**Kick-off: four-rotor crop-spraying drone**

The provincial agricultural service lends sprayers to rice and vegetable growers whose plots are too small or too wet for a tractor. It will buy by tender and test samples from each delivery. We need a battery-electric, remotely piloted spraying quadcopter, 150 a year.

**Flight**
- Carries 7 litres of spray liquid; take-off mass below 25 kg, the limit of its licence class.
- Hovers for 10 minutes on one charge, starting with a full tank.
- Total thrust at least 1.8 times the take-off weight.
- Holds position, heading and height over the crop by itself.
- The pilot can tell nose from tail at a distance.

**Spraying**
- At least 1.4 litres a minute at 3 bar.
- Swath at least 3 m with the nozzles 2 m above the crop.

**Must fit**
- Rotor axes 1,300 mm apart on the diagonal, for the service's test stands.
- 44.4 V (12-cell) battery packs, for its charging stations.
- Stowed with the propellers off: 900 x 900 mm on the floor and 850 mm high, for its pick-up boxes.

**Handling and service**
- One person folds the arms between fields without tools, with the blades on and the wiring connected.
- Main power can be cut from outside with all covers shut.
- The pump comes off for service while liquid is still in the tank.
- Village depots change a blade, a motor or an arm with hand tools and no soldering.

**Loads and surroundings**
- Landing shock of three times the full weight, spread evenly over the landing gear.
- 0 to 40 °C, dust, drifting crop chemicals, and a daily rinse with water.

Processes, materials and suppliers are open.

## Design

**1. What the brief asks of the rotors and frame**

I size everything at 25 kg.
- Hover takes 245 N, or 61 N a rotor.
- For arms and joints I use 150 N a rotor, which leaves room for gusts.
- A 3 g landing puts 25 x 9.81 x 3 / 4 = 184 N on each leg.

**2. Propellers of 762 mm**

Axes 1,300 mm apart on the diagonal stand 919 mm apart along the sides, so 762 mm discs leave 157 mm between them.
- Four such discs (1.82 m²) need 245^1.5 / √(2 x 1.2 x 1.82) = 1.83 kW of ideal power. At 55% overall efficiency that is 3.3 kW.
- A 16 Ah pack at 44.4 V holds 710 Wh; 80% of it lasts 10.3 minutes.
- Propellers of 660 mm would need 15% more power and last 8.9 minutes, so they lose.

**3. Direct-drive motors**

- Hover needs 2.4 N m a rotor, and the motor peaks at 5 N m. Thrust follows torque, so the reserve is 5 / 2.4 = 2.1.
- At 100 rpm/V, 5 N m takes about 52 A, or 54 A with idling losses; the controller is rated for 80 A.
- Two 6901 bearings carry the shaft. The 150 N thrust is about a tenth of one bearing's static rating.
- The controller sits on a 5 mm aluminium web under the motor. Air enters at the cap's lip, passes its fins and rises through the motor.

**4. Liquid on the centre line, battery on top**

The tank hangs centrally under the frame and the battery lies above it. A tank 150 mm behind the centre would need 7 x 9.81 x 0.15 = 10 N m of trim, which fades as it empties. The funnel drains to one central outlet.

**5. Arms that fold sideways**

- With a level pin and arms that fold up, thrust would work straight against the latch: 150 N x 0.356 m = 53 N m. With an upright pin, thrust bends the joint across the fold, and pin, lock and collar faces share it.
- The collars bear at their upper edge, 36 mm above the middle. The pull is 53 / 0.036 = 1.5 kN, of which the lock takes about 0.9 kN.
- The lock is an M8 knob screw with a 10° tapered point. 1 N m by hand gives about 600 N along the screw and 1.3 kN of wedging. A spring plunger clicks into its flange to keep it from shaking loose; a vibration test has to prove that before release.
- Disc springs load the pin with 900 N. On the two bush flanges, at mean radii of 4.1 and 4.7 mm and a friction of 0.2, that gives about 1.6 N m, which steadies an unlocked arm.
- The leads run through the hollow collars with slack.

**6. Oval arms in a two-plate frame**

- The arm is 66 x 40 mm oval tube with a 1 mm wall, in 6063-T6. Bending is 150 N x 0.346 m / 2,770 mm³ = 19 MPa. A round tube of equal weight would be 58 mm wide, shade more of the downwash and be a fifth less stiff.
- Each stub tube stands in two milled bulkheads 54 mm apart. The inner one holds 150 x 466 / 54 = 1.3 kN.
- The plates are laser-cut aluminium, which takes clinch nuts. Carbon laminate would be lighter, but can't take them.

**7. Blades on pivots**

A 62 g blade with its centre 0.17 m out pulls 0.062 x 0.17 x 408.4² = 1.76 kN at 3,900 rpm. An 8 mm steel pivot, held by the hub below and a 7075 plate above, carries it. The pull bends it at about 105 MPa, against a yield of about 240 MPa; fatigue with the blade's lift is still to be worked out. To fold an arm, the crew parks its propeller and the next one along their arms, and turns the outer blade aside.

**8. Landing gear that can be hit**

The legs are 18 x 1 mm tube leaning 23°. At the socket's mouth the foot is 165 mm outboard: 184 N x 0.165 m / 215 mm³ = 141 MPa. If one skid lands first this doubles to 282 MPa, which would bend 6063; so legs and skids are 7075-T6. Cross tubes stop the skids from spreading.

**9. Spraying, and a pump that comes off wet**

- Two hollow-cone tips of 60° pass 0.8 litres a minute each at 3 bar. They stand 1,030 mm apart: 1.03 + 2 x 2 x tan 30° = 3.3 m of swath.
- The booms fold along the skids. A keyed washer turns with the boom, so folding doesn't undo the wing nut.
- The pump's suction hose holds a self-closing tank valve open. Once the pressure hose is pulled from its push fitting and the pump's lead is unplugged, four screws release the pump box, and the valve shuts.

**10. Power and guidance**

- Hover draws 75 A and full power 216 A; the pack gives 15 x 16 = 240 A.
- Seen from the front, an isolator key hangs under the right flank, outside the covers. Because it lies between two discs, the pilot's stop command must halt the rotors before anyone reaches for the key, and the flight controller is set to hold them off after it is plugged in until the pilot sees everyone clear and starts them. Both have to be tested before release, also that neither trips in flight.
- The satellite receiver and compass stand on a mast, 80 mm clear of the discs in plan. The battery leads run in pairs, so that their fields largely cancel. A radar under the nose measures height.
- The front motor caps are yellow and the rear ones green.

**Making 150 a year**

- **Shells and canopy:** vacuum-formed ABS with drafted flanks, routed and drilled.
- **Tank:** rotomoulded HDPE, with necks routed flat for spin-welded rings.
- **Caps, pump box, leg sockets, skid tees:** injection moulded, with draft; tube seats are drilled parallel afterwards.
- **Small clamps and mast fittings:** sintered PA12, whose slanted bores need no tool.
- **Arm collars, bulkheads, motor brackets, hubs:** milled, with corner radii for the cutter.
- **Motor bases, bells, shafts:** turned; the seats of bell and shaft are cut in one chucking each, so that they run true.
- **Plates, tank and radar brackets:** laser cut, and bent where needed.
- **Tubes:** sawn and drilled.
- **Bought:** stators, magnet rings, bearings, controllers, blades, pump, valve, nozzles, battery and electronics.

**Assembly and service**

1. Fit nuts, tank rods, isolator socket and soldered power board to the lower plate.
2. Add the four arm roots, close with the top plate, and screw on the battery lugs.
3. Fit lower shell, radar, tank, brackets and pump box.
4. Bolt on the landing gear; add flow meter, hoses and booms.
5. Fit upper shell and mast, then pin on the arms with their motors, and add locks and propellers.
6. Plug in the arms through the top plate's 160 mm opening. The control deck, 155 mm across, follows the same way.
7. Fit tray, battery and canopy, and the isolator key last.

A blade comes off once its screw and pivot are drawn out upward. Motors have bullet connectors and arms plug into the board.

**Check against the brief**

| Target | Verdict |
|---|---|
| 7 litres | To be tested; about 7.2 estimated, so almost no air space; if thick walls leave it short, the tank must be longer |
| Below 25 kg | To be tested; the 15.4 kg dry budget gives 22.4 kg full, but with aluminium I expect 17.5 and 24.5 kg; the pieces' masses must be added up, and plates and collars lightened if they exceed that |
| 10 minutes | To be tested; 10.3 calculated for 25 kg at 20 °C, but 9.9 in the thinner air of 40 °C, so it must weigh no more than 24.8 kg full |
| Thrust 1.8 | To be tested; 2.1 calculated, less on a low battery, still to be worked out at the lowest voltage allowed in flight |
| Position, heading, height | To be tested; the compass may turn about 3° at full power, which must be calibrated out |
| Nose from tail | To be tested; yellow and green caps |
| 1.4 l/min at 3 bar | To be tested; the tips pass 1.6, but the pump is rated only for 5 l/min open and 3.5 bar at most, not for its flow at 3 bar; we need its curve, and a stronger pump if that shows under 1.6 |
| Swath 3 m | To be tested; 3.3 m from the cones' geometry, but the rotors' downwash will change it; below 3 m, the booms must be longer |
| 1,300 mm; 44.4 V | Met |
| Stowed size | Met, about 780 x 780 x 755 mm |
| Folding without tools, wired, blades on | Met |
| Power cut outside | Met, but the key lies between two discs |
| Pump off with liquid in tank | Met, but its lead unplugs at the power board, under the battery |
| Depot repairs | Met, but battery, tray and control deck come out before an arm is unplugged, and the speed controller comes off before its motor |
| 3 g landing | To be tested; the legs hold at 141 MPa against a yield of about 500, and the nylon sockets' 4 mm flanges are the doubt: their bending has to be calculated |
| Weather and chemicals | To be tested; the bearings' lips are the motors' only seals, and need shields if water passes them. The heat of motors, controllers and battery at 40 °C isn't shown yet and has to be calculated |

The weak spots are the thin mass margin, which aluminium costs us, and four rotors without a spare: one failed motor brings the aircraft down. So the flight controller has a height limit and a fence that the crew sets at each field, to keep the aircraft low and over ground cleared of people, far enough from the edge that it also falls inside. That may leave a strip to spray by hand. The limit and the fence have to be tested before release as well.

design.py (build123d, millimetres) builds the pieces and their assembly, and ends with product, the parts list, where each made piece names the folder of its shop programs. Its other words: bodies: what moves as one, the first standing still; joins: how the copies of a body hold; joints: a tree, each at 0 in the pose drawn; stops: copies that meet at the end of a range; followers: pushed along until they touch; cables: drawn only; order: each copy with the way it comes from, and how far; show: about six seconds of the product at work; yearly: how many are made in a year; spec: the ratings, loads, sizes and flows of such a product; drives: what moves each axis; tools: tool points with their payload; balances: it walks, flies, swims or balances. Part 1 of 5:

FILE: design.py
"""Crop-spraying quadcopter, 1300 mm wheelbase, 7 litre tank. The nose looks along -y."""
import functools
from math import asin, atan2, cos, degrees, hypot, pi, radians, sin, sqrt, tan

from build123d import *


# ---- Layout. An arm's own axes: x outward, y anticlockwise, z up from the arm's centre line.
ARM_Z = 522
ARM_ANGLES = (225, 315, 45, 135)  # front left, front right, rear right, rear left
MOTOR_R, HINGE_R = 650, 294
ROTOR_ANGLES = (3, 90, 115, -10)
ROTOR_HANDS = (1, -1, 1, -1)  # 1: anticlockwise from above
M3_CLEAR, M4_CLEAR = 3.4, 4.5
M3_CLINCH, M4_CLINCH, TAPPING_PILOT = 4.2, 5.4, 2.3  # holes for clinch nuts and standoffs, and for 2.9 tapping screws
M3_WASHER, M4_WASHER, M4_LARGE, M5_LARGE, M5_HEAVY = (7, 3.2, 0.5), (9, 4.3, 0.8), (12, 4.3, 1), (15, 5.3, 1.2), (15, 5.3, 2)  # ISO 7089, ISO 7093 and DIN 7349
SPRING_PIN_D, SPRING_PIN_L, MAST_PIN_L, SPRING_PIN_AT, SPRING_PIN_CLEAR = 2, 16, 12, 8, 2.3  # ISO 8752; tight in a tube, that far from its end, and free in the fitting
LEAD_IN = 0.4

TUBE_W, TUBE_H, TUBE_R, TUBE_WALL = 40, 66, 18, 1
BOND = 0.2  # glue line; it also takes up the scatter of the drawn tube
SPIGOT_L, END_SPIGOT_L, SPIGOT_SCREW, CABLE_WAY = 18, 29, 8, (30, 60, 14)  # the screws lie that far from the spigot's end
COLLAR_T, COLLAR_RIM, CABLE_WAY_ROUND = 10, 3, 2  # the leads bend over rounded edges
PIN_D, PIN_HEAD_D, PIN_Y, PIN_PLAY, PIN_THREAD, PIN_THREAD_L, PIN_SLOT = 6, 10, 31, 0.03, 5, 10, (1.5, 1.5)
KNUCKLE_R, KNUCKLE_ROUND, KNUCKLE_IN, KNUCKLE_TOP, KNUCKLE_FOOT, KNUCKLE_PLAY = 7, 6, 21, 33, -29, 0.6
BUSH_D, BUSH_L, BUSH_FLANGE_D, BUSH_FLANGE_T = 8, 10, 12, 1
DISC_D, DISC_BORE, DISC_T, DISC_CONE, DISC_SET = 12.5, 6.2, 0.7, 0.3, 0.15  # DIN 2093 A 12.5; two nested pairs, each pressed that far, give 900 N
FOLD, STOP_HEEL, STOP_X, GAP_Y, CORNER_R = 125, 11.5, -8, 20.5, 3.2
LUG_Y, LUG_H, LUG_X, LUG_PLAY = 46, 18, 13, 0.3
LOCK_D, LOCK_PITCH, LOCK_X, LOCK_LIFT, LOCK_TURNS, LOCK_WAIST = 8, 1.25, 4.8, 2.5, 6, (5.5, 13.5)
POINT_D, POINT_L, POINT_NOSE, POINT_NECK, POINT_TAPER, LOCK_SEAT_D, LOCK_MOUTH_D, LOCK_DRAW = 6, 7, 1.5, 1.2, 10, 6.2, 8, 0.03  # the point gives that much when it is tight
POINT_SPARE = 1  # that much of the taper is still outside the seat when the point first bears
LOCK_FLANGE_D, LOCK_FLANGE_T, DETENTS, DETENT_D, DETENT_R = 25, 3, 12, 2, 10
PLUNGER_D, PLUNGER_L, PLUNGER_NOSE, PLUNGER_STROKE = 6, 15, 3, 3
KNOB_D, KNOB_L = 26, 14
KNOB_SEAT_D, KNOB_SEAT_L, KNOB_BORE = 8, 10, 7.9

# ---- Centre frame
PLATE_T, TOP_T, PLATE_TOP, PLATE_BOTTOM = 1.5, 2, 39, 49  # outer faces, from the arms' centre line
BULKHEAD_RS, BULKHEAD_T, BULKHEAD_W, BULKHEAD_SCREW_Y, BULKHEAD_WAIST, BULKHEAD_TAP = (130, 184), 8, 56, 23, 47, 10
STUB_START, SET_SCREW_L, SET_SCREW_SUNK = 124, 5, 0.3
LOWER_PLATE = ((216, 9), (192, 31), (136, 72))  # corners beside an arm's centre line
TOP_PLATE = ((229, 11), (194, 34), (156, 100))
ACCESS_D, TOP_WINDOW, TOP_WINDOW_AT = 160, (84, 46), 126
BELLY_SCREWS = [(sx * x, sy * y) for x, y in ((18, 125), (138, 40)) for sy in (-1, 1) for sx in (-1, 1)]
BELLY_OPENING, DECK_OPENING_R, DECK_SCREW_R, HEAD_HOLE = (256, 194), 160, 171, 9
FLOOR_GROMMETS, GROMMET_HOLE, RADAR_LEAD_AT, SENSOR_HOLE = ((-88, -40), (88, -40)), 16, (-43, 40), 8  # the holes pass the leads' plugs; the grommets are split, and close on the leads
GROMMET_PITCH, PUMP_LEAD, SENSOR_LEAD = 6, 5, 3
LOOM_YS, LOOM_Z, POWER_LEAD, SIGNAL_LEAD, SLACK, WAVE = (11, 5, 0), 4, 5.5, 2, 16, 55  # an arm's three leads lie toward its hinge; the power pair is in braided sleeves
BUNG_T, BUNG_GRIP, BUNG_SLIT = 10, 1, 0.4

# ---- Electronics and battery
BOARD_W, BOARD_R, BOARD_T, BOARD_HOLE_AT, STANDOFF_L, PILLAR_L, DAMPER_L = 116, 6, 2, 50, 8, 35, 8
BOARD_OUTLET_R, BOARD_INLETS, BOARD_PUMP_AT, BOARD_SIGNAL_AT, XT60 = 48, ((9, -9), (-9, 9)), (-44, 30), (30, 0), (8, 16)
DECK_PAD, DECK_ARM = (48, 82), 14
TERMINAL_D, TERMINAL_H, TERMINAL_TAP, RING_LUG_T, RING_LUG_L, RING_LUG_RISE = 10, 10, 8.5, 1.2, 13, 25
INLET_HOLE, XT60_PITCH, XT60_HOLE = 5.3, 7.2, 4.5
CONTROLLER, CONTROLLER_SOCKETS, RECEIVER, RECEIVER_Y, RADIO = (46, 73, 18), 6, (40, 22, 10), 100, (32, 60, 16)
BATTERY, TRAY_PLAY, TRAY_LIFT, TRAY_LIP, TRAY_SCREW = (165, 220, 95), 3, 8, 14, (93, 50)
STRAP_W, STRAP_T, STRAP_Y = 25, 1.5, 80
SOCKET_Y, SOCKET, SOCKET_SCREW_X, SOCKET_FLANGE, SOCKET_H, PLUG_IN, PLUG_H, PLUG_GRIP = 140, (26, 13), 19, 5, 16, 8, 12, 0.05
ISOLATOR_X, ISOLATOR_TAB, ISOLATOR_NOTCH = 143, (24, 56), (40, 50)  # the isolator key hangs under the right flank, between the legs

# ---- Shells and canopy
SHELL_SHEET, SHELL_WALL, SHELL_GAP = 1.5, 1.3, 0.5  # the gap at the seam
SEAM_SEAL_T, SEAM_SEAL = 3, ((-6, -0.1), (0, 1), (4, 0.8))  # a foam strip behind the seam: heights, and how far outside the seam its face lies there
GASKET_T, GASKET_W, GASKET_GAP = 3, 4, 2  # foam rings behind the collars
SHELL_HOLE = 4.5  # the holes let the plastic grow on the frame
# Plan outlines from an arm's centre line round to the middle of the flank: at the seam, and where the shell turns flat
UPPER_SEAM = ((333, 0), (326, 10), (308, 18), (284, 22.5), (262, 27), (240, 37), (218, 56), (198, 84), (177, 119), (150, 150))
UPPER_FLAT = ((236, 0), (235, 5), (233, 11), (228, 19), (221, 28), (211, 40), (199, 56), (184, 80), (166, 111), (141, 141))
LOWER_SEAM = ((313, 0), (310, 11), (300, 19), *UPPER_SEAM[3:])
LOWER_FLAT = ((221, 0), (220, 5), (218, 11), (213, 19), (204, 28), (191, 36), (174, 46), (155, 63), (135, 87), (112, 112))
UPPER_FULLNESS, LOWER_FULLNESS = 2.2, 2.2
CANOPY_SHEET, CANOPY_WALL = 2.5, 1.5
CANOPY_Z = ARM_Z + PLATE_TOP + SHELL_WALL
DOME = ((201, 0), (198.5, 37), (193, 65), (178, 96), (155, 124), (122, 149), (76, 169), (0, 180))  # inside, radius and height
SHOULDER = ((180, 80), (179, 101), (166, 121), (137, 146), (97, 165), (0, 184))
SHOULDER_EDGE, SHOULDER_SLOPE, SHOULDER_ROUND = (58, 121), 50, 2
CREST = ((-174, 92), (-158, 126), (-116, 165), (-55, 188), (0, 191), (60, 179), (112, 146), (142, 104))
CREST_X, CREST_YAW, CREST_ROUND, CREST_SLOPES, CREST_DEPTH = 43, 7, 16, (36, 35), 40
RECESS_Z, RECESS_Y, RECESS_W, RECESS_LEAN, RECESS_FLARE, SILL = 14, -182, 46, 9, 42, (-200, 30)  # flanks and sill slope for draft
PROW_RS, PROW_Y, PROW_L, PROW_LEAN, PROW_ROUND = (12, 23), -186, 130, 14, 16
VISOR_R, VISOR_MID, VISOR_LEAN, VISOR_SPAN = 204, 52, 6, (14, 90)
BROW_Z, BROW_TILT, BROW_SLOPE = 37, 11, 46
PANE_T, PANE_MARGIN, PANE_LAP, PANE_FOOT, PANE_RAKE = 1.5, 2, 7, 12, 15
GILLS, GILL_DRAFT = (((61, -155, 120), (131, -121, 100)), ((149, -99, 99), (171, -49, 99))), 8  # the ends of the sunken vents above the right window
FLANGE_R, EAR_R, EAR_AT = 210, 9, 219
KEEPER_SCREW_X, KEEPER_T, PEG_D, PEG_HOLE, PEG_Z, PEG_ROOT, PEG_TIP = 12, 3, 6, 6.5, 10, 193, 206  # the canopy's nose hooks on a peg
THUMB_D, THUMB_H, THUMB_L, THUMB_THREAD, CLIP_GROOVE, CLIP_D, CLIP_T = 14, 16, 8, 4, 3.2, 7, 0.6  # the ears' screws are kept by DIN 6799 clips
UPSTAND_R, UPSTAND = 195.5, 6  # a foam strip on the deck, inside the canopy's skirt

# ---- Tank
TANK_W, TANK_L, TANK_TOP, TANK_SHOULDER, TANK_ROUND, TANK_WALL = 162, 400, 465.5, 357, 7, 3
FUNNEL = ((0, 61, 180), (-20, 58, 139), (-40, 54, 96), (-54, 48, 61), (-63, 42, 42))  # below the shoulder: z, half width, half length
NECK_D, NECK_L, NECK_WASTE = 90, 15, 10
WELD_TRAP = 1  # the necks are butt-welded on their routed ends, and may melt shorter; this room beside them takes their scatter and the bead
FILLER_D, FILLER_Y, FILLER_Z, FILLER_L, FILLER_TILT = 52, 165, 52, 104, 45
MOUTH_THREAD, MOUTH_PITCH, MOUTH_SOCKET, MOUTH_RELIEF, MOUTH_L = 60, 3, 6, (55.5, 2, 7), 20  # the filler's threaded ring
GROOVE_R, GROOVE_DEPTH = 12, 5
BUFFER, BUFFER_NOSE, BUFFER_SET = (8.5, 20, 80), 3.5, 0.4  # the rubber profiles on the brackets' cheeks, which fill those grooves
POD_X, POD_L, SHEET_T, BEND_R = 126, 190, 1.5, 2
POD_FLOOR_X, POD_FLANGE_X = 63, 98
PAD, PAD_Y = (110, 30, 10), 62
ROD_AT, ROD_FLATS, ROD_TAP = (87, 76), 8, 10  # four hexagon rods carry the brackets' floors
COLLAR_D, COLLAR_H, COLLAR_FLOOR, COLLAR_SCREW_R, COLLAR_GROOVE = 120, 22, 7, 52.5, (116, 11, 14)
VALVE_D, VALVE_PITCH, VALVE_L, VALVE_SOCKET, VALVE_BOSS, VALVE_SCREEN = 20, 1.5, 16, 11, (30, 3), (17, 26)  # M20 x 1.5 outlet valve
VALVE_CORD, VALVE_GROOVE, VALVE_RING_Z = 2, (15.2, 2.7), -11  # its O-ring
PORT_D, PORT_PITCH, PORT_L, FITTING_L, FITTING_GRIP = 12, 1, 5, 20, 10  # M12 x 1 push-in fittings
HOSE_D, HOSE_BORE, BRANCH_D = 12, 8, 10

# ---- Pump box
BOX_FOOT, BOX_MOUTH, BOX_RIM, BOX_ROOF, BOX_R, RIM_R = (108, 148), (120, 160), (136, 176), (112, 140), 14, 8
BOX_Z, BOX_H, BOX_WALL, BOX_FLANGE, LID_RIM, BOX_SCREW = 182, 65, 2, 3, 9, (62, 82)
OUTLET, OUTLET_HOLE, CABLE_PORT, CABLE_PORT_HOLE, WEEP, WEEP_HOLE = (8, 21), 21, (-22, 30), 20, (24, 6), 4  # across, and above the box's underside
PUMP_FEET, PUMP_AXIS_Z, PUMP_FACE_Y, PUMP_INLET_Z = [(x, y) for x in (-31, 31) for y in (-35, 25)], 25, -64, 65

# ---- Motor mount; heights from the arm's centre line
MOUNT_D, MOUNT_WALL, MOUNT_TOP, MOUNT_SKIRT, MOUNT_PLAY = 84, 2, 48, -2, 0.3
SKIRT_WALL, MOUNT_RECESS = 3, (8, 45)  # the skirt takes the cap's screws, and above it the wall is thinned
TUBE_END, RISER_T, SHELF_T, SHELF_HOLE, WEB_X, WEB_T, WEB_END, BRACKET_R = -30, 5, 5, 20, 25, 5, -14, 6.5
ESC, ESC_TOP, ESC_SCREW = (18, 32, 72), 32, (10, -8)  # it lies on the web with heat paste
AIR_D, AIR_R, AIR_ANGLES, AIR_GAP = 12, 32.5, (60, 90, 120), 3  # cooling air passes the cap's lip, the controller's fins and the floors of mount and motor
LEAD_D, LEAD_HOLE, WEB_HOLE, LEAD_PITCH, LEAD_FAN, LEAD_Z = 4, 6, 7, 8.5, 13, 15
LEAD_LOOP = ((74, -16, 13, 0.4), (90, -34, 26, 0.3), (76, -20, 45, 0.4))  # outward, sideways, height, and how the three leads fan out
BULLET_D, BULLET_L = 5.5, 18  # the sleeved connector in each loop; its halves pass the leads' holes
CAP = ((42.2, 0), (40.8, 14), (37.2, 30), (29.5, 45), (18, 57), (0, 62))  # inside, radius and depth below the skirt
CAP_WALL, CAP_LAP, CAP_LIP, CAP_SCREW_Z, CAP_SCREW_ANGLES, CAP_DRAIN = 2, 10, 47, 3, (0, 115, 245), 2.5

# ---- Motor
MOTOR_D, PILOT_D, PILOT_H, MOTOR_BOLT_R = 95, 28, 1.5, 20
BASE_H, BASE_RIM_D, BASE_FLOOR, BASE_PAD_D, BASE_PAD_H, BASE_SHOULDER_D = 13, 92, 2, 52, 6, 34
STEM_D, STEM_H, STEM_BORE, BASE_LEAD_Z = 30, 31, 21, 6
DRAIN_D, DRAIN_R, DRAINS = 3, 44, 12
BEARING_D, BEARING_BORE, BEARING_W = 24, 12, 6  # 6901
BEARING_SEAT, JOURNAL = BEARING_D - 0.02, BEARING_BORE - 0.01  # N7; the outer rings go in with retaining compound, which holds them when the base is hot
PRELOAD_D, PRELOAD_BORE, PRELOAD_T, PRELOAD_SET = 15.8, 12.2, 0.25, 0.2  # the wave washer on the upper bearing
STATOR_D, STATOR_H, SLOTS, WINDING = 81, 18, 36, 3
TOOTH_W, TOOTH_TIP, SLOT_MOUTH, SLOT_ROOT_D, SLOT_LINER = 2.8, 0.8, 2.6, 61, 0.2
YOKE_T, STATOR_HUB_D, SPOKES, SPOKE_W = 2.5, 34, 6, 3
RING_D, RING_WALL, RING_Z, RING_TOP, MAGNETS, MAGNET_T = 91, 2, 11, 32, 42, 2.5
BELL_Z, BELL_UNDER, BELL_TOP, BELL_ROOM_D, BELL_BOSS_D, BELL_BOSS_Z, BELL_SEAT, VENT_D, VENT_R, VENTS = 26, 35, 37, 84, 34, 32, 41.5, 20, 30, 6
SHAFT_PRESS, SHAFT_HEAD_D, SHAFT_HEAD_H, SHAFT_TAP, SHAFT_END = 0.03, 15.95, 2, 11, -PILOT_H

# ---- Folding propeller, 30 x 9 inch
PROP_R, PROP_PITCH, PIVOT_X, ROOT_W, ROOT_T, FRICTION_T = 381, 229, 27, 24, 6, 1
HUB_W, HUB_T, HUB_BLOCK, HUB_BOLT_R, HUB_RECESS, HUB_PLATE_T = 30, 7, 28, 11.5, (16, 2.5), 3
PIVOT_D, PIVOT_BORE, PIVOT_SUNK, PIVOT_PLAY, FRICTION_D, SPRING_GAP = 8, 4.3, 1.5, 0.03, 22, 0.8
DOWEL_D, DOWEL_L, DOWEL_OUT, DOWEL_HOLE = 3, 12, 4, 3.2  # the pin by which the bell drives the hub
BLADE = ((72, 38, 5.5), (107, 60, 5.2), (147, 68, 5), (197, 62, 4.4), (257, 50, 3.6), (317, 36, 2.8), (362, 23, 2), (PROP_R, 11, 1.4))  # radius, chord, thickness

# ---- Landing gear
LEG_D, SKID_D, CROSS_D, BOOM_D, MAST_D, THIN_WALL, SLEEVE_PLAY = 18, 20, 10, 12, 8, 1, 0.2
LEG_LEAN, LEG_L, LEG_SUNK, LEG_BOLT, SLEEVE_D, BOLT_SEAT = 23, 451, 6, 24, 24, 23
SPACER_D, SPACER_L, SOCKET_W, SOCKET_T, SOCKET_L, SOCKET_DS = 10, 16, 44, 4, 44, (26.5, 23.5)
TEE_D, TEE_W, TEE_H, SKID_SEAT = 26, 36, 47, 25
SKID_L, CUSHION_D, CUSHION_L, CUSHION_GRIP = 510, 46, 102, 0.5
CROSS_Z, CROSS_SUNK, CROSS_SOCKET, CROSS_BOLT_X, CROSS_SEAT = 89, 18, 32, 14.5, 15
CLAMP_SLIT = 1.5

# ---- Spray booms
BOOM_RISE, BOOM_SKID, BOOM_SUNK, BOOM_L, BOOM_FOLD = 48, (-45, -33), 12, 238, 90  # the skid's place from the pivot
FOOT_D, FOOT_T, FOOT_SOCKET, FOOT_PAD_T, FOOT_LUG, FOOT_LUG_R, FOOT_LUG_H = 30, 20, 38, 10, 60, 8, 5
FOOT_SPIGOT_D, FOOT_FLATS, KEYED_WASHER_D, KEYED_WASHER_T = 12, 8, 22, 2
NOZZLE_X, NOZZLE_Z, HOLDER_T, NOZZLE_STEM, ELBOW_Z = 515, 270, 12, 18, 48
NOZZLE_PAD_T, NOZZLE_PAD_SET = 2, 1.6
TIE_AT, TIE_EYE, TIE_LEAN = 160, (-8, 21), 20
METER_AT, METER, METER_INLET_Z, METER_OUTLET_Z, METER_PORT = (68, -153, 66), (38, 26, 44), 10, -11, 35
HANGER_X, HANGER_EYE = -17, (-20, -27)
TIED_LEAD, LEG_TIES, CROSS_TIES = 3.2, (150, 330), (-215, -120)  # the flow meter's lead runs behind a leg and under the cross tube
BRANCH_WAYS = (((190, -146, 34), (262, -112, 32), (328, -72, 60), (372, -30, 140)), ((-180, -146, 37), (-262, -100, 50), (-330, -50, 108)))

# ---- Sensors
RADAR, RADAR_Y, RADAR_TOP, RADAR_SCREW_Z = (60, 34, 38), -223, 468, 450
RADAR_SHEET, RADAR_BEND_R, RADAR_ROOT, RADAR_TAIL = 2.5, 3, 84, 22
RADAR_PAD, RADAR_PAD_Y = (56, 30, 5), -173  # squeezed between the bracket and the tank's top, it props and damps the bracket
LIGHT_AT, LIGHT = (101, 421), (32, 32, 8)
ANTENNA_AT, ANTENNA_L, ANTENNA_DROOP, SMA_D, SMA_PITCH = (-70, 369), 156, 31, 6.35, 0.706  # SMA, 1/4-36
MAST_FOOT, MAST_LEAN, MAST_L, MAST_SUNK, MAST_SCREW, MAST_CABLE_Z = (224, 544), 13, 143, 18, (15, 17), 11
MAST_WALL, MAST_SEAT, ANCHOR_SCREW, ANCHOR = 2, 10, (168, 14), ((150, 28), (185, 28), (195, 18), (195, 5), (220, 5))
GNSS_D, GNSS_H, GNSS_AT = 78, 18, (262, 690)

# ---- Sizes that follow
PLATE_IN_TOP, PLATE_IN_BOTTOM = PLATE_TOP - TOP_T, PLATE_T - PLATE_BOTTOM
BELLY_Z, DECK_Z = ARM_Z - PLATE_BOTTOM, ARM_Z + PLATE_TOP
STUB_L, ARM_L = HINGE_R - COLLAR_T - STUB_START, MOTOR_R + TUBE_END - HINGE_R - COLLAR_T
STUB_HOLES, STUB_CROWN_HOLES = [STUB_L - SPIGOT_L + SPIGOT_SCREW], [r - STUB_START for r in BULKHEAD_RS]
ARM_HOLES = [SPIGOT_L - SPIGOT_SCREW, ARM_L - END_SPIGOT_L + SPIGOT_SCREW]
SPIGOT_IN = -TUBE_WALL - BOND
SPIGOT_WALL = (TUBE_W - CABLE_WAY[0]) / 2 + SPIGOT_IN
COLLAR_Y, BUSH_FACE = TUBE_W / 2 + COLLAR_RIM, KNUCKLE_IN + BUSH_FLANGE_T
FORK_GAP, FORK = 2 * BUSH_FACE + KNUCKLE_PLAY, ((KNUCKLE_FOOT, -BUSH_FACE), (BUSH_FACE + KNUCKLE_PLAY, KNUCKLE_TOP))
DISC_STACK = 2 * (2 * DISC_T + DISC_CONE - DISC_SET)
STOP_Y = PIN_Y + STOP_HEEL * cos(radians(FOLD))
SHELF_TOP = MOUNT_TOP - MOUNT_WALL
HUB_H = HUB_T + ROOT_T + 2 * FRICTION_T + SPRING_GAP
BLADE_FOLD = degrees(atan2(HUB_W / 2, HUB_BLOCK / 2 - PIVOT_X) - asin(ROOT_W / 2 / hypot(HUB_W / 2, HUB_BLOCK / 2 - PIVOT_X)))
LEG_X, LEG_SCREW, SOCKET_Z = BULKHEAD_RS[1] / sqrt(2), BULKHEAD_SCREW_Y / sqrt(2), BELLY_Z - SPACER_L
SKID_Z = CUSHION_D / 2
SKID_X = LEG_X + (SOCKET_Z - SOCKET_T - SKID_Z) * tan(radians(LEG_LEAN))
TEE_SUNK = (SOCKET_Z - SOCKET_T - SKID_Z) / cos(radians(LEG_LEAN)) - LEG_SUNK - LEG_L
CROSS_X = SKID_X - (CROSS_Z - SKID_Z) * tan(radians(LEG_LEAN))
POD_SCREW = ((BULKHEAD_RS[0] + BULKHEAD_SCREW_Y) / sqrt(2), (BULKHEAD_RS[0] - BULKHEAD_SCREW_Y) / sqrt(2))
BOARD_Z = BELLY_Z + STANDOFF_L
CONTROL_DECK_Z = BOARD_Z + BOARD_T + PILLAR_L + DAMPER_L
TRAY_Z = DECK_Z + TRAY_LIFT


# ======== Shared shapes
UP = (Align.CENTER, Align.CENTER, Align.MIN)
DOWN = (Align.CENTER, Align.CENTER, Align.MAX)


def polar(r, angle):
    return r * cos(radians(angle)), r * sin(radians(angle))


def quartered(points):
    """The points at each of the four arms."""
    return [p for x, y in points for p in ((x, y), (-y, x), (-x, -y), (y, -x))]


def four(x, y):
    return [(sx * x, sy * y) for sx in (1, -1) for sy in (-1, 1)]


def diagonal(points):
    """The points turned by 45 degrees, from an arm's axes to the aircraft's."""
    return [((x - y) / sqrt(2), (x + y) / sqrt(2)) for x, y in points]


def turned(*profile):
    """A solid of revolution about z, through diameters and heights."""
    with BuildPart() as part:
        with BuildSketch(Plane.XZ):
            with BuildLine():
                Polyline([(d / 2, z) for d, z in profile], close=True)
            make_face()
        revolve(axis=Axis.Z)
    return part.part


def ring(d, bore, length):
    with BuildPart() as part:
        with BuildSketch():
            Circle(d / 2)
            Circle(bore / 2, mode=Mode.SUBTRACT)
        extrude(amount=length)
    return part.part


def drilled(d, depth):
    """A blind hole down from z = 0, with the drill's point."""
    return turned((0, 0), (d, 0), (d, -depth), (0, -depth - 0.3 * d))


def rod(d, start, end):
    way = Vector(end) - Vector(start)
    return Solid.make_cylinder(d / 2, way.length, Plane(start, z_dir=way))


def block(size, r, align=UP):
    with BuildPart() as part:
        Box(*size, align=align)
        fillet(part.edges(), r)
    return part.part


def near(sketch, *points, within=0.6):
    """The sketch's corners at these points, and at their mirror images across its x axis."""
    return [v for v in sketch.vertices() if any(hypot(v.X - x, abs(v.Y) - abs(y)) < within for x, y in points)]


def folded(base, flaps, t=SHEET_T, r=BEND_R):
    """A sheet on z = 0 with flaps bent up square. A flap: the middle of its edge with y outward, its width, its leg."""
    with BuildPart() as part:
        extrude(base, t, dir=(0, 0, 1))
        for place, width, leg in flaps:
            with BuildSketch(Plane(place * Plane.YZ.location).shift_origin((place * Pos(0, 0, t + r)).position)):
                Circle(r + t)
                Circle(r, mode=Mode.SUBTRACT)
                Rectangle(10, 10, align=(Align.MIN, Align.MAX), mode=Mode.INTERSECT)
            extrude(amount=width / 2, both=True)
            with BuildSketch(Plane(place * Pos(0, r + t, t + r) * Plane.XZ.location)):
                add(leg)
            extrude(amount=t)
    return part.part


def leg_blank(width, height, r, holes=(), windows=()):
    """The flat of a flap beyond its bend."""
    with BuildSketch() as sketch:
        Rectangle(width, height, align=(Align.CENTER, Align.MIN))
        fillet(sketch.vertices().group_by(Axis.Y)[-1], r)
        for d, place in holes:
            with Locations(place):
                Circle(d / 2, mode=Mode.SUBTRACT)
        for size, place in windows:
            with Locations(place):
                RectangleRounded(*size, 6, mode=Mode.SUBTRACT)
    return sketch.sketch


def grown(rings, by):
    """The rings of a loft, moved outward square to its skin. The first and the last stay level."""
    out = []
    for k, loop in enumerate(rings):
        below, above = rings[max(k - 1, 0)], rings[min(k + 1, len(rings) - 1)]
        moved = []
        for j, p in enumerate(loop):
            round_ = (loop[(j + 1) % len(loop)] - p).normalized() + (p - loop[j - 1]).normalized()
            up = sum(((b - a).normalized() for a, b in ((below[j], p), (p, above[j])) if (b - a).length), Vector())
            moved.append(p + round_.cross(up).normalized() * by)
        if k in (0, len(rings) - 1):
            level = sum(p.Z for p in moved) / len(moved)
            moved = [Vector(p.X, p.Y, level) for p in moved]
        out.append(moved)
    return out


def hoop(loop):
    return Edge.make_spline(loop, periodic=True, parameters=list(range(len(loop) + 1)))


def skinned(rings):
    return Solid.make_loft([Wire([hoop(loop)]) for loop in rings])


def dome(points, grow, floor, draft=3):
    """A turned dome through radius and height, moved outward by grow, with a drafted skirt down to floor."""
    arch = Edge.make_spline([Vector(r, z) for r, z in (*points, *((-r, z) for r, z in points[-2::-1]))])
    curve = [arch @ (k / 40) + (arch % (k / 40)).rotate(Axis.Z, -90) * grow for k in range(21)]
    foot, top = curve[0], Vector(0, curve[-1].Y)
    with BuildPart() as part:
        with BuildSketch(Plane.XZ):
            with BuildLine():
                Spline(*curve[:-1], top)
                Polyline(top, (0, floor), (foot.X + (foot.Y - floor) * tan(radians(draft)), floor), foot)
            make_face()
        revolve(axis=Axis.Z)
    return part.part


# ======== Body shells
def all_round(half, z):
    """An outline from an arm's centre line to the middle of the flank, carried on round the body."""
    quarter = [*half, *((y, x) for x, y in half[-2:0:-1])]
    return [Vector(x, y, z).rotate(Axis.Z, a) for a in (0, 90, 180, 270) for x, y in quarter]


@functools.cache
def shell_body(seam, flat, height, fullness, grow, skirt):
    """The room in a half shell, rising from the seam to its flat; grown by the wall it is the outside."""
    def level(inward, z):
        return all_round([(px + (qx - px) * inward, py + (qy - py) * inward) for (px, py), (qx, qy) in zip(seam, flat)], z)

    lean, rings = 0.16, []
    for step in (-2, -1, *range(13)):
        rise = sin(radians(step * 7.5))
        inward = 1 - (1 - max(rise, 0) ** fullness) ** (1 / fullness)
        rings.append(level(lean * rise + (1 - lean) * inward, height * rise))
    rings = grown(rings, grow) if grow else rings
    rings[-1] = [Vector(p.X, p.Y, height + grow) for p in rings[-1]]
    body = skinned(rings)
    return body if skirt else body.split(Plane.XY.offset(SHELL_GAP / 2))


UPPER = (UPPER_SEAM, UPPER_FLAT, PLATE_TOP, UPPER_FULLNESS)
LOWER = (LOWER_SEAM, LOWER_FLAT, PLATE_BOTTOM, LOWER_FULLNESS)
SHELL_END = HINGE_R - COLLAR_T - GASKET_GAP


def half_shell(shape, opening, holes):
    with BuildPart() as part:
        add(shell_body(*shape, SHELL_WALL, False))
        add(shell_body(*shape, 0, True), mode=Mode.SUBTRACT)
        Box(2 * SHELL_END, 2 * SHELL_END, 200, mode=Mode.INTERSECT)
        with BuildSketch(Plane.XY.offset(shape[2] - 3)):
            add(opening)
            for d, places in holes:
                with Locations(*places):
                    Circle(d / 2)
        extrude(amount=10, mode=Mode.SUBTRACT)
    return part.part


def make_seam_seal():
    """Stuck inside the lower shell's rim from one collar to the next; the upper shell comes down over it."""
    seam, end = hoop(all_round(UPPER_SEAM, 0)), HINGE_R - COLLAR_T - GASKET_T
    stations = [(seam @ (k / 240), (seam % (k / 240)).rotate(Axis.Z, -90)) for k in range(4, 57)]
    with BuildPart() as part:
        for z, outside in SEAM_SEAL:
            with BuildSketch(Plane.XY.offset(z)):
                with BuildLine():
                    outer, inner = (Spline(*(p + out * by for p, out in stations)) for by in (outside, outside - SEAM_SEAL_T))
                    Line(outer @ 0, inner @ 0)
                    Line(outer @ 1, inner @ 1)
                make_face()
        loft(ruled=True)
        Box(2 * end, 2 * end, TUBE_H, mode=Mode.INTERSECT)
    return part.part


# ======== Canopy
def crest(grow):
    """The right one of the two ridges over the crown."""
    inner, outer = CREST_SLOPES
    apex = 2 * CREST_ROUND / (cos(radians(inner)) + cos(radians(outer))) - CREST_ROUND + grow / cos(radians((inner + outer) / 2))
    with BuildPart() as part:
        with BuildLine(Plane.YZ) as path:
            Spline(*CREST)
        with BuildSketch(Plane(path.line @ 0, x_dir=(-1, 0, 0), z_dir=path.line % 0)) as section:
            drop = apex + CREST_DEPTH + (4 if grow else 0)
            Polygon((0, apex), (-drop / tan(radians(outer)), apex - drop), (drop / tan(radians(inner)), apex - drop), align=None)
            fillet(section.vertices().sort_by(Axis.Y)[-1], CREST_ROUND + grow)
        sweep()
    return Pos(CREST_X, 0, 0) * Rot(0, 0, -CREST_YAW) * part.part


def shoulder(grow):
    """The right one of the two raised plates beside the ridges."""
    slope = radians(SHOULDER_SLOPE)
    with BuildPart() as part:
        add(dome(SHOULDER, grow, 60), rotation=(0, 0, 180))
        split(bisect_by=Plane((SHOULDER_EDGE[0], 0, SHOULDER_EDGE[1]), z_dir=(sin(slope), 0, -cos(slope))).offset(-grow))
        step = part.faces().filter_by(GeomType.PLANE).sort_by(Axis.Z)[-1]
        fillet(step.edges().filter_by(GeomType.LINE, reverse=True), SHOULDER_ROUND + grow)
        split(bisect_by=Plane.YZ.offset(20))
    return part.part


def visor_axis():
    """The right window's cylinder: x runs along the window, -y looks out through its middle."""
    return Rot(0, 0, VISOR_MID) * Rot(-VISOR_LEAN, 0, 0)


def visor_seat(grow):
    """The raised band that carries the right window."""
    with BuildPart() as part:
        with Locations(visor_axis()):
            Cylinder(VISOR_R + grow, 300, rotation=(0, 0, 90))
        split(bisect_by=Plane(visor_axis() * Plane.XZ.offset(125).location))
        with Locations(Pos(0, 0, BROW_Z + grow / cos(radians(BROW_SLOPE))) * Rot(-BROW_TILT, 0, 0) * Pos(0, 0, -110)):
            slope = 1 / tan(radians(BROW_SLOPE))
            Cone(VISOR_R + 110 * slope, VISOR_R - 30 * slope, 140, align=UP, rotation=(0, 0, 90), mode=Mode.INTERSECT)
        for angle, side in zip(VISOR_SPAN, (-1, 1)):
            edge = Rot(0, 0, angle) * Pos(0, -VISOR_R, 0) * Rot(0, -4 * side, 0) * Rot(0, 0, -42 * side)
            split(bisect_by=Plane(edge * Plane((side * grow, 0, 0), z_dir=(side, 0, 0)).location), keep=Keep.BOTTOM)
        split(bisect_by=Plane.XY.offset(-8))
    return part.part


def nose_recess(grow):
    flare = 40 * tan(radians(RECESS_FLARE))
    half = RECESS_W / 2 - grow * tan(radians(45 - RECESS_FLARE / 2))
    with BuildPart() as part:
        with BuildSketch(Plane.XY.offset(RECESS_Z + grow)):
            y = RECESS_Y - grow
            Polygon((half, y), (-half, y), (-half - flare, y - 40), (half + flare, y - 40), align=None)
        extrude(amount=130, dir=(0, sin(radians(RECESS_LEAN)), cos(radians(RECESS_LEAN))))
        split(bisect_by=Plane(Pos(0, SILL[0], RECESS_Z + 6) * Rot(SILL[1], 0, 0)).offset(grow))
    return part.part


def prow(grow):
    with BuildPart() as part:
        with Locations(Pos(0, PROW_Y, 0) * Rot(-PROW_LEAN, 0, 0) * Rot(0, 0, 90)):
            Cone(PROW_RS[0] + grow, PROW_RS[1] + grow, PROW_L + grow, align=UP)
        fillet(part.edges().filter_by(GeomType.CIRCLE).sort_by(Axis.Z)[-1], PROW_ROUND + grow)
    return part.part


def gill(a, b, grow):
    """A blind vent: a notch along a chord of the dome, which runs out at both ends."""
    chord = Vector(b) - Vector(a)
    frame = Plane((Vector(a) + Vector(b)) / 2, x_dir=chord, z_dir=chord.cross(Vector(0, 0, 1).cross(chord))).location
    with BuildPart() as part:
        with Locations(frame * Rot(-GILL_DRAFT, 0, 0) * Pos(0, -grow, grow)):
            Box(chord.length + 24, 20, 25, align=(Align.CENTER, Align.MAX, Align.MIN))
    return part.part


@functools.cache
def canopy_body(grow):
    """The room in the canopy; grown by the wall it is the outside."""
    with BuildPart() as part:
        add(dome(DOME, grow, -8).rotate(Axis.Z, 90))
        for right in (shoulder(grow), crest(grow), visor_seat(grow)):
            add(right)
            add(right.mirror(Plane.YZ))
        for right in (gill(*ends, grow) for ends in GILLS):
            add([right, right.mirror(Plane.YZ)], mode=Mode.SUBTRACT)
        add(nose_recess(grow), mode=Mode.SUBTRACT)
        add(prow(grow))
    return part.part


def canopy_rim():
    with BuildSketch() as sketch:
        Circle(FLANGE_R)
        with PolarLocations(EAR_AT - EAR_R, 2, 45, 180):
            SlotCenterToCenter(2 * EAR_R, 2 * EAR_R)
        fillet([v for v in sketch.vertices() if abs(hypot(v.X, v.Y) - FLANGE_R) < 0.01 and abs(abs(v.X) - abs(v.Y)) < 20], 9)
    return sketch.sketch


def window_opening():
    """The cut-out behind the right window, in the plane of its cylinder's axis."""
    def corner(angle, top):
        x, y = polar(VISOR_R - 3 * top, angle - 90)
        z = BROW_Z - PANE_MARGIN - PANE_LAP - y * tan(radians(BROW_TILT)) if top else PANE_FOOT + PANE_LAP + 3
        p = (visor_axis().inverse() * Pos(x, y, z)).position
        return round(p.X), round(p.Z)

    a, b = VISOR_SPAN[0] + 7, VISOR_SPAN[1] - 16
    with BuildSketch(Plane.XZ) as sketch:
        Polygon(corner(a, 0), corner(b, 0), corner(b, 1), corner(a, 1), align=None)
        fillet(sketch.vertices(), 5)
    return sketch.sketch


def make_canopy():
    window = visor_axis() * extrude(window_opening().moved(Pos(0, -150, 0)), 80, dir=(0, -1, 0))
    with BuildPart() as part:
        add(canopy_body(CANOPY_WALL))
        split(bisect_by=Plane.XY)
        extrude(canopy_rim(), CANOPY_WALL)
        add(canopy_body(0), mode=Mode.SUBTRACT)
        add([window, window.mirror(Plane.YZ)], mode=Mode.SUBTRACT)
        with Locations(*EAR_SCREWS):
            Cylinder(SHELL_HOLE / 2, 10, mode=Mode.SUBTRACT)
        add(rod(PEG_HOLE, (0, -PEG_ROOT, PEG_Z), (0, -PEG_TIP, PEG_Z)), mode=Mode.SUBTRACT)
    return part.part


def make_canopy_keeper():
    """Its origin is the canopy's."""
    with BuildPart() as part:
        with BuildSketch():
            with Locations((0, -DECK_SCREW_R)):
                SlotCenterToCenter(2 * KEEPER_SCREW_X, 12)
            with Locations(*KEEPER_SCREWS):
                Circle(M3_CLEAR / 2, mode=Mode.SUBTRACT)
        extrude(amount=KEEPER_T)
        with BuildSketch(Plane.YZ):
            top, heel = PEG_Z + PEG_D / 2 + 1, 9 - DECK_SCREW_R
            Polygon((-PEG_ROOT, 0), (heel, 0), (heel, KEEPER_T + 1), (8 - PEG_ROOT, top), (-PEG_ROOT, top), align=None)
        extrude(amount=PEG_D / 2 + 1, both=True)
        with Locations(Pos(0, 0, PEG_Z) * Rot(90, 0, 0)):
            add(turned((0, PEG_ROOT), (PEG_D, PEG_ROOT), (PEG_D, PEG_TIP - 2), (PEG_D - 3, PEG_TIP), (0, PEG_TIP)))
    return part.part


PANE_ENDS = (VISOR_SPAN[0] + 1 - VISOR_MID - 90, VISOR_SPAN[1] - 3 - VISOR_MID - 90)
PANE_EDGES = (Plane.XY.offset(PANE_FOOT), Plane(Pos(0, 0, BROW_Z - PANE_MARGIN) * Rot(-BROW_TILT, 0, 0)))


def make_window_right():
    inner = VISOR_R + CANOPY_WALL
    with BuildPart() as part:
        with BuildSketch(Plane(visor_axis()).offset(-50)):
            with BuildLine():
                arcs = [CenterArc((0, 0), r, PANE_ENDS[0], PANE_ENDS[1] - PANE_ENDS[0]) for r in (inner, inner + PANE_T)]
                Line(arcs[0] @ 0, arcs[1] @ 0)
                Line(arcs[0] @ 1, arcs[1] @ 1)
            make_face()
        extrude(amount=150)
        split(bisect_by=PANE_EDGES[0])
        split(bisect_by=PANE_EDGES[1], keep=Keep.BOTTOM)
        split(bisect_by=Plane(visor_axis() * Rot(0, 0, PANE_ENDS[0]) * Rot(-90 - PANE_RAKE, 0, 0)))
    return part.part


def make_window_left():
    with BuildPart() as part:
        add(make_window_right())
        mirror(about=Plane.YZ, mode=Mode.REPLACE)
    return part.part


@functools.cache
def flank(y, z, shape=UPPER, toward=-45):
    """A place on the inside of a shell's flank, in the shell's own axes; its z looks inward."""
    line = Axis(Vector(0, y, z).rotate(Axis.Z, toward), polar(1, toward))
    point, normal = max(shell_body(*shape, 0, True).find_intersection_points(line), key=lambda hit: hit[0].dot(line.direction))
    return Plane(point, z_dir=-normal).location


def radar_lead_hole():
    return flank(*RADAR_LEAD_AT, LOWER, 135)


def flank_holes():
    return [(M3_CLEAR, flank(-MAST_SCREW[0], MAST_SCREW[1])), (M3_CLEAR, flank(*MAST_SCREW)), (SENSOR_HOLE, flank(0, MAST_CABLE_Z))]


def deck_opening():
    with BuildSketch() as sketch:
        Circle(DECK_OPENING_R)
    return sketch.sketch


def belly_opening():
    with BuildSketch() as sketch:
        RectangleRounded(*BELLY_OPENING, 4, rotation=45)
        with Locations(polar(ISOLATOR_X - ISOLATOR_NOTCH[0] / 4, 45)):
            RectangleRounded(*ISOLATOR_NOTCH, 4, rotation=45)
    return sketch.sketch


ANCHOR_SCREWS = [(ANCHOR_SCREW[0], s * ANCHOR_SCREW[1]) for s in (-1, 1)]
EAR_SCREWS, KEEPER_SCREWS = [polar(EAR_AT, a) for a in ARM_ANGLES[2:]], [(s * KEEPER_SCREW_X, -DECK_SCREW_R) for s in (-1, 1)]
DECK_SCREWS = [polar(EAR_AT, a) for a in ARM_ANGLES[:2]] + [polar(DECK_SCREW_R, a) for a in (0, 90, 180)]
DECK_HOLES = [(SHELL_HOLE, diagonal([(y, -x) for x, y in DECK_SCREWS + KEEPER_SCREWS])), (HEAD_HOLE, quartered([(BULKHEAD_RS[1], s * BULKHEAD_SCREW_Y) for s in (-1, 1)])),
              (HEAD_HOLE, diagonal([(y, -x) for x, y in ANCHOR_SCREWS + EAR_SCREWS]))]
LEG_SCREWS = [(BULKHEAD_RS[1], -BULKHEAD_SCREW_Y), (BULKHEAD_RS[1], BULKHEAD_SCREW_Y), (BULKHEAD_RS[1] - BULKHEAD_SCREW_Y, 0), (BULKHEAD_RS[1] + BULKHEAD_SCREW_Y, 0)]
BELLY_HOLES = [(SHELL_HOLE, diagonal(BELLY_SCREWS)), (SPACER_D + 1.5, quartered(LEG_SCREWS)),
               (HEAD_HOLE, diagonal(four(*POD_SCREW[::-1])))]


def make_upper_shell():
    with BuildPart() as part:
        add(half_shell(UPPER, deck_opening(), DECK_HOLES))
        for d, place in flank_holes():
            with Locations(place):
                Cylinder(d / 2, 8, mode=Mode.SUBTRACT)
    return part.part


def make_lower_shell():
    with BuildPart() as part:
        add(half_shell(LOWER, belly_opening(), BELLY_HOLES))
        with Locations(radar_lead_hole()):
            Cylinder(SENSOR_HOLE / 2, 8, mode=Mode.SUBTRACT)
    return part.part


# ======== Tank; its origin is the middle of the shoulder that it rests on
TANK_H = TANK_TOP - TANK_SHOULDER
NECK_END = FUNNEL[-1][0] - NECK_L
FILLER = Pos(0, FILLER_Y, FILLER_Z) * Rot(-FILLER_TILT, 0, 0)
GROOVE_X, CHEEK_Y = TANK_W / 2 - GROOVE_DEPTH, POD_L / 2 - SHEET_T / 2


@functools.cache
def tank_body(wall):
    """The tank as it leaves the mould, with closed necks; less the wall it is the room inside."""
    rings = [[Vector(a * cos(radians(t)), b * sin(radians(t)), z) for t in range(0, 360, 10)] for z, a, b in (*FUNNEL[::-1], (8, 62, 190))]
    with BuildPart() as part:
        with BuildSketch(Plane.XY.offset(wall)):
            SlotOverall(TANK_L - 2 * wall, TANK_W - 2 * wall, rotation=90)
        extrude(amount=TANK_H - 2 * wall)
        fillet(part.edges().filter_by(Plane.XY), TANK_ROUND - wall)
        with GridLocations(TANK_W + 2 * (GROOVE_R - GROOVE_DEPTH), 2 * CHEEK_Y, 2, 2):
            Cylinder(GROOVE_R + wall, 3 * TANK_H, mode=Mode.SUBTRACT)
        add(skinned(grown(rings, -wall) if wall else rings))
        with Locations((0, 0, NECK_END - NECK_WASTE + wall)):
            Cylinder(NECK_D / 2 - wall, NECK_L + NECK_WASTE + 10, align=UP)
        with Locations(FILLER):
            Cylinder(FILLER_D / 2 - wall, FILLER_L + NECK_WASTE - wall, align=UP)
        if wall:
            spout = [e for e in part.edges() if all(abs(hypot(*tuple((FILLER.inverse() * Pos(e @ t)).position)[:2]) - FILLER_D / 2 + wall) < 0.01 for t in (0, 0.5)) and e.geom_type in (GeomType.BSPLINE, GeomType.ELLIPSE)]
            fillet(spout, wall)
            fillet([e for e in part.edges().filter_by(GeomType.BSPLINE) if abs((e @ 0.5).Z - wall) < 0.01 and e.length > TANK_W], wall)
    return part.part


def make_tank():
    with BuildPart() as part:
        add(tank_body(0))
        add(tank_body(TANK_WALL), mode=Mode.SUBTRACT)
        split(bisect_by=Plane.XY.offset(NECK_END))
        with Locations(FILLER * Pos(0, 0, FILLER_L)):
            Cylinder(FILLER_D, 20, align=UP, mode=Mode.SUBTRACT)
    return part.part


POD_H, POD_EDGE = BELLY_Z - TANK_SHOULDER + SHEET_T, SHEET_T + BEND_R
POD_Z = BELLY_Z - POD_H / 2


def pod_sheet():
    """The tank bracket: its outer wall, with floor, top flange and two cheeks. x runs forward on the right one, y up."""
    w, h, inner = POD_L - 2 * POD_EDGE, POD_H - 2 * POD_EDGE, POD_X - POD_EDGE
    with BuildSketch() as wall:
        Rectangle(w, h)
        with GridLocations(62, 0, 2, 1):
            RectangleRounded(48, 64, 10, mode=Mode.SUBTRACT)
        with Locations((-ANTENNA_AT[0], ANTENNA_AT[1] - POD_Z)):
            Circle(3.3, mode=Mode.SUBTRACT)
    screws = [(s * POD_SCREW[1], inner - POD_SCREW[0]) for s in (-1, 1)]
    cheek = inner - GROOVE_X - BUFFER_NOSE
    rods = [(M4_CLEAR, (s * ROD_AT[1], inner - ROD_AT[0])) for s in (-1, 1)]
    return wall.sketch, [
        (Pos(w / 2, 0) * Rot(0, 0, -90), h - 6, leg_blank(h - 6, cheek, 6, [(8, (POD_Z - LIGHT_AT[1], inner - LIGHT_AT[0]))])),
        (Pos(-w / 2, 0) * Rot(0, 0, 90), h - 6, leg_blank(h - 6, cheek, 6, windows=[((76, 22), (0, 20))])),
        (Pos(0, h / 2), w - 6, leg_blank(w - 6, inner - POD_FLANGE_X, 6, [(M4_CLEAR, p) for p in screws])),
        (Pos(0, -h / 2) * Rot(0, 0, 180), w - 6, leg_blank(w - 6, inner - POD_FLOOR_X, 22, [*rods, *((GROMMET_HOLE, p) for p in screws)]))]


def make_tank_bracket():
    return folded(*pod_sheet())


ROD_L = BELLY_Z - TANK_SHOULDER


def make_tank_rod():
    with BuildPart() as part:
        with BuildSketch():
            RegularPolygon(ROD_FLATS / 2, 6, major_radius=False)
        extrude(amount=ROD_L)
        with Locations(Pos(0, 0, ROD_L), Rot(180, 0, 0)):
            add(tapped_hole(4, ROD_TAP), mode=Mode.SUBTRACT)
    return part.part


def foam_pad(size):
    with BuildPart() as part:
        with BuildSketch():
            RectangleRounded(*size[:2], 5)
        extrude(amount=size[2])
    return part.part


def make_tank_pad():
    return foam_pad(PAD)


def make_tank_buffer():
    """Its origin is the floor of the tank's groove; its slot takes a cheek's edge."""
    deep, wide, length = BUFFER
    with BuildPart() as part:
        with BuildSketch():
            with Locations((GROOVE_R, 0)):
                Circle(GROOVE_R + BUFFER_SET)
            Rectangle(2 * deep, wide, mode=Mode.INTERSECT)
            with Locations((BUFFER_NOSE, 0)):
                Rectangle(deep, SHEET_T, align=(Align.MIN, Align.CENTER), mode=Mode.SUBTRACT)
        extrude(amount=length / 2, both=True)
    return part.part


COLLAR_BOSS = ((VALVE_BOSS[0] - 1, -VALVE_BOSS[1]), (VALVE_BOSS[0], 0.5 - VALVE_BOSS[1]), (VALVE_BOSS[0], 0))
COLLAR_OUTSIDE = ((COLLAR_D - 2, 0), (COLLAR_D, 1), (COLLAR_D, COLLAR_H - 1), (COLLAR_D - 2, COLLAR_H))
COLLAR_INSIDE = [(NECK_D + 2 * WELD_TRAP + wider, z) for wider, z in ((2, COLLAR_H), (0, COLLAR_H - 1), (0, COLLAR_FLOOR))]


def make_tank_collar():
    """Its floor is spin-welded to the cut end of the tank's neck; it takes the outlet valve and carries the pump box."""
    groove, low, high = COLLAR_GROOVE
    with BuildPart() as part:
        add(turned((VALVE_D, -VALVE_BOSS[1]), *COLLAR_BOSS, *COLLAR_OUTSIDE, *COLLAR_INSIDE, (VALVE_D, COLLAR_FLOOR)))
        add(Pos(0, 0, low) * ring(COLLAR_D, groove, high - low), mode=Mode.SUBTRACT)
        with PolarLocations(COLLAR_SCREW_R, 4, 45):
            Cylinder(TAPPING_PILOT / 2, 9, align=UP, mode=Mode.SUBTRACT)
    return part.part


VALVE_THREAD_L = VALVE_BOSS[1] + COLLAR_FLOOR

def make_outlet_valve():
    """Its screen stands in the tank. The suction hose holds it open, and it shuts when the pump box is drawn down; a spare length of hose pushed in drains the tank."""
    (screen, high), (groove, wide), bore = VALVE_SCREEN, VALVE_GROOVE, HOSE_D + 0.2
    with BuildPart() as part:
        with BuildSketch():
            RegularPolygon(12, 6, major_radius=False)
        extrude(amount=-VALVE_L)
        Cylinder(VALVE_D / 2, VALVE_THREAD_L, align=UP)
        Cylinder(screen / 2, VALVE_THREAD_L + high, align=UP)
        add(turned((0, -VALVE_L), (bore + 5, -VALVE_L), (bore, 2.5 - VALVE_L), (bore, VALVE_SOCKET - VALVE_L), (HOSE_BORE, VALVE_SOCKET - VALVE_L),
                   (screen - 3, VALVE_THREAD_L), (screen - 3, VALVE_THREAD_L + high - 2), (0, VALVE_THREAD_L + high - 2)), mode=Mode.SUBTRACT)
        with Locations((0, 0, VALVE_RING_Z)):
            Cylinder(groove / 2, wide, mode=Mode.SUBTRACT)
        with Locations((0, 0, VALVE_THREAD_L)), PolarLocations(screen / 2, 4):
            Box(8, 7, high - 3, align=UP, mode=Mode.SUBTRACT)
    return part.part


FILLER_BORE = FILLER_D - 2 * TANK_WALL
MOUTH_INSIDE = [(FILLER_D + 2 * WELD_TRAP + wider, z) for wider, z in ((1, -MOUTH_SOCKET), (0, 0.5 - MOUTH_SOCKET), (0, 0))]


def make_filler_ring():
    """Spin-welded to the cut end of the tank's spout; its thread, M60 x 3, takes the cap."""
    neck, low, high = MOUTH_RELIEF
    return turned((FILLER_BORE, 0), *MOUTH_INSIDE[::-1], (MOUTH_THREAD, -MOUTH_SOCKET), (MOUTH_THREAD, low), (neck, low), (neck, high), (MOUTH_THREAD, high),
                  (MOUTH_THREAD, MOUTH_L - 1.5), (MOUTH_THREAD - 3, MOUTH_L), (FILLER_BORE, MOUTH_L))


def make_filler_cap():
    with BuildPart() as part:
        add(turned((1.5, 0), (MOUTH_THREAD, 0), (MOUTH_THREAD, -13), (MOUTH_THREAD + 6, -13), (MOUTH_THREAD + 6, 1.5), (MOUTH_THREAD + 3, 3), (1.5, 3)))
        with Locations((0, 0, -5)), PolarLocations(MOUTH_THREAD / 2 + 2.8, 18):
            Box(2.4, 3, 11)
    return part.part


def make_strainer():
    with BuildPart() as part:
        add(turned((0, -50), (34, -50), (44, 0), (MOUTH_THREAD - 3, 0), (MOUTH_THREAD - 3, 1.5), (41.5, 1.5), (31.5, -48.5), (0, -48.5)))
        with Locations((0, 0, -26)), PolarLocations(19, 12):
            Box(10, 1.5, 38, mode=Mode.SUBTRACT)
    return part.part


# ======== Pump box; its origin is the middle of its underside
COLLAR_Z = TANK_SHOULDER + NECK_END - COLLAR_FLOOR
LID_H = COLLAR_Z - BOX_Z - BOX_H
BOX_LEAN = degrees(atan2((BOX_MOUTH[1] - BOX_FOOT[1]) / 2, BOX_H))
BOX_PORTS = ((OUTLET_HOLE, OUTLET), (CABLE_PORT_HOLE, CABLE_PORT), (WEEP_HOLE, WEEP))


def box_front(x, z):
    """A place on the box's front wall; its z looks outward."""
    return Pos(x, -BOX_FOOT[1] / 2 - z * tan(radians(BOX_LEAN)), z) * Rot(90 + BOX_LEAN, 0, 0)


def tapered(lower, upper, z0, z1, inset=0, r=BOX_R):
    with BuildPart() as part:
        for (w, l), z in ((lower, z0), (upper, z1)):
            with BuildSketch(Plane.XY.offset(z)):
                RectangleRounded(w - 2 * inset, l - 2 * inset, r - inset)
        loft()
    return part.part


def box_room():
    with BuildPart() as part:
        add(tapered(BOX_FOOT, BOX_MOUTH, BOX_WALL, BOX_H, BOX_WALL))
        fillet(part.edges().group_by(Axis.Z)[0], 1.2)
    return part.part


def box_blank():
    with BuildPart() as part:
        add(tapered(BOX_FOOT, BOX_MOUTH, 0, BOX_H))
        fillet(part.edges().group_by(Axis.Z)[0], 3)
        add(tapered(BOX_RIM, BOX_RIM, BOX_H - BOX_FLANGE, BOX_H, BOX_WALL + 0.4, RIM_R))
        under = next(f for f in part.faces().filter_by(Plane.XY) if abs(f.center().Z - BOX_H + BOX_FLANGE) < 0.01)
        fillet(under.inner_wires()[0].edges(), 0.8)
        add(box_room(), mode=Mode.SUBTRACT)
        with Locations(*four(*BOX_SCREW)):
            Cylinder(M3_CLEAR / 2, BOX_H, align=UP, mode=Mode.SUBTRACT)
        with Locations(*PUMP_FEET):
            Cylinder(M4_CLEAR / 2, 10, mode=Mode.SUBTRACT)
        with Locations((0, BOX_FOOT[1] / 2 - 10)):
            Cylinder(2, 10, mode=Mode.SUBTRACT)  # drain
    return part.part


def make_pump_box():
    with BuildPart() as part:
        add(box_blank())
        for d, at in BOX_PORTS:
            with Locations(box_front(*at)):
                Cylinder(d / 2, 12, mode=Mode.SUBTRACT)
    return part.part


LID_EAVES, LID_SKIRT = [v + 6 for v in BOX_MOUTH], [v - 0.5 for v in BOX_RIM]


def lid_room():
    """Under the lid; its skirt goes over the box's flange, and a boss stands in each corner."""
    with BuildPart() as part:
        add(tapered(BOX_RIM, LID_SKIRT, -BOX_FLANGE, LID_RIM - BOX_WALL, BOX_WALL, RIM_R))
        add(tapered(LID_EAVES, BOX_ROOF, LID_RIM - BOX_WALL, LID_H - BOX_WALL, BOX_WALL + 0.3))
        with Locations(*four(BOX_SCREW[0] + 1.5, BOX_SCREW[1] + 1.5)):
            add(tapered((9, 9), (9.4, 9.4), 0, LID_RIM, r=3), mode=Mode.SUBTRACT)
        with Locations(*four(*BOX_SCREW)):
            Cylinder(TAPPING_PILOT / 2, LID_RIM - 1.5, align=UP)
    return part.part


def make_pump_box_lid():
    with BuildPart() as part:
        add(tapered(BOX_RIM, LID_SKIRT, -BOX_FLANGE, LID_RIM, r=RIM_R))
        fillet(part.edges().group_by(Axis.Z)[-1], 2)
        add(tapered(LID_EAVES, BOX_ROOF, LID_RIM, LID_H))
        add(lid_room(), mode=Mode.SUBTRACT)
        with Locations((0, 0, LID_H)):
            Cylinder(VALVE_BOSS[0] / 2 + 0.2, 10, mode=Mode.SUBTRACT)
            with PolarLocations(COLLAR_SCREW_R, 4, 45):
                Cylinder(M3_CLEAR / 2, 10, mode=Mode.SUBTRACT)
    return part.part


def make_pump():
    """Stands on its four feet; the inlet rises on its z axis."""
    axis, out, riser = PUMP_AXIS_Z, OUTLET[1] - BOX_WALL, PUMP_INLET_Z - FITTING_GRIP - 5
    with BuildPart() as part:
        with Locations((0, PUMP_FACE_Y + 21, axis)):
            add(block((52, 42, 46), 4, Align.CENTER))
        add([rod(46, (0, -24, axis), (0, -8, axis)), rod(42, (0, -10, axis), (0, 59, axis))])
        with BuildSketch():
            for a, b in zip(PUMP_FEET[:2], PUMP_FEET[2:]):
                with Locations((0, a[1])):
                    SlotCenterToCenter(b[0] - a[0], 14)
        extrude(amount=11)
        add([rod(14, (0, -50, riser), (0, 0, riser)), rod(17, (0, 0, riser - 6), (0, 0, PUMP_INLET_Z))])
        add([rod(HOSE_D, (0, 0, PUMP_INLET_Z - FITTING_GRIP), (0, 0, PUMP_INLET_Z)), rod(HOSE_BORE, (0, 0, riser - 4.5), (0, 0, PUMP_INLET_Z)),
             rod(7, (0, -44, riser), (0, 0, riser)), rod(9, (0, -44, riser + 4.5), (0, -44, axis)), rod(30, (0, -52, axis), (0, -38, axis)),
             rod(HOSE_BORE, (OUTLET[0], -45, out), (OUTLET[0], PUMP_FACE_Y, out)), rod(PORT_D, (OUTLET[0], PUMP_FACE_Y + PORT_L + 2, out), (OUTLET[0], PUMP_FACE_Y, out)),
             rod(6.05, (0, -34, axis), (0, 59, axis)), rod(31, (0, 0, axis), (0, 48, axis)), rod(24, (0, -28, axis), (0, -16, axis))], mode=Mode.SUBTRACT)
        with Locations(*PUMP_FEET):
            Cylinder(2, 10, align=UP, mode=Mode.SUBTRACT)
    return part.part


def make_pump_rotor():
    """Along y: the motor's magnets, the shaft, and the eccentric that strokes the diaphragms."""
    with BuildPart() as part:
        add([rod(6, (0, -33, 0), (0, 58, 0)), rod(30, (0, 0.1, 0), (0, 47.9, 0)), rod(18, (0, -27, -2), (0, -17, -2))])
    return part.part


def make_push_fitting():
    with BuildPart() as part:
        add(turned((HOSE_BORE, -PORT_L), (PORT_D, -PORT_L), (PORT_D, 0), (16, 0), (16, FITTING_L - 3), (18, FITTING_L - 3), (18, FITTING_L),
                   (HOSE_D, FITTING_L), (HOSE_D, FITTING_L - FITTING_GRIP), (HOSE_BORE, FITTING_L - FITTING_GRIP)))
        with BuildSketch():
            RegularPolygon(8.5, 6, major_radius=False)
            Circle(HOSE_BORE / 2, mode=Mode.SUBTRACT)
        extrude(amount=6)
    return part.part


SUCTION_Z, VALVE_Z = BOX_Z + BOX_WALL + PUMP_INLET_Z - FITTING_GRIP, COLLAR_Z - VALVE_BOSS[1]
SUCTION_L = VALVE_Z - VALVE_L + VALVE_SOCKET - 1 - SUCTION_Z


def make_suction_hose():
    """Gripped in the pump's inlet; its upper end only slides in the valve's O-ring, so the box comes off once its four screws are out."""
    return ring(HOSE_D, HOSE_BORE, SUCTION_L)
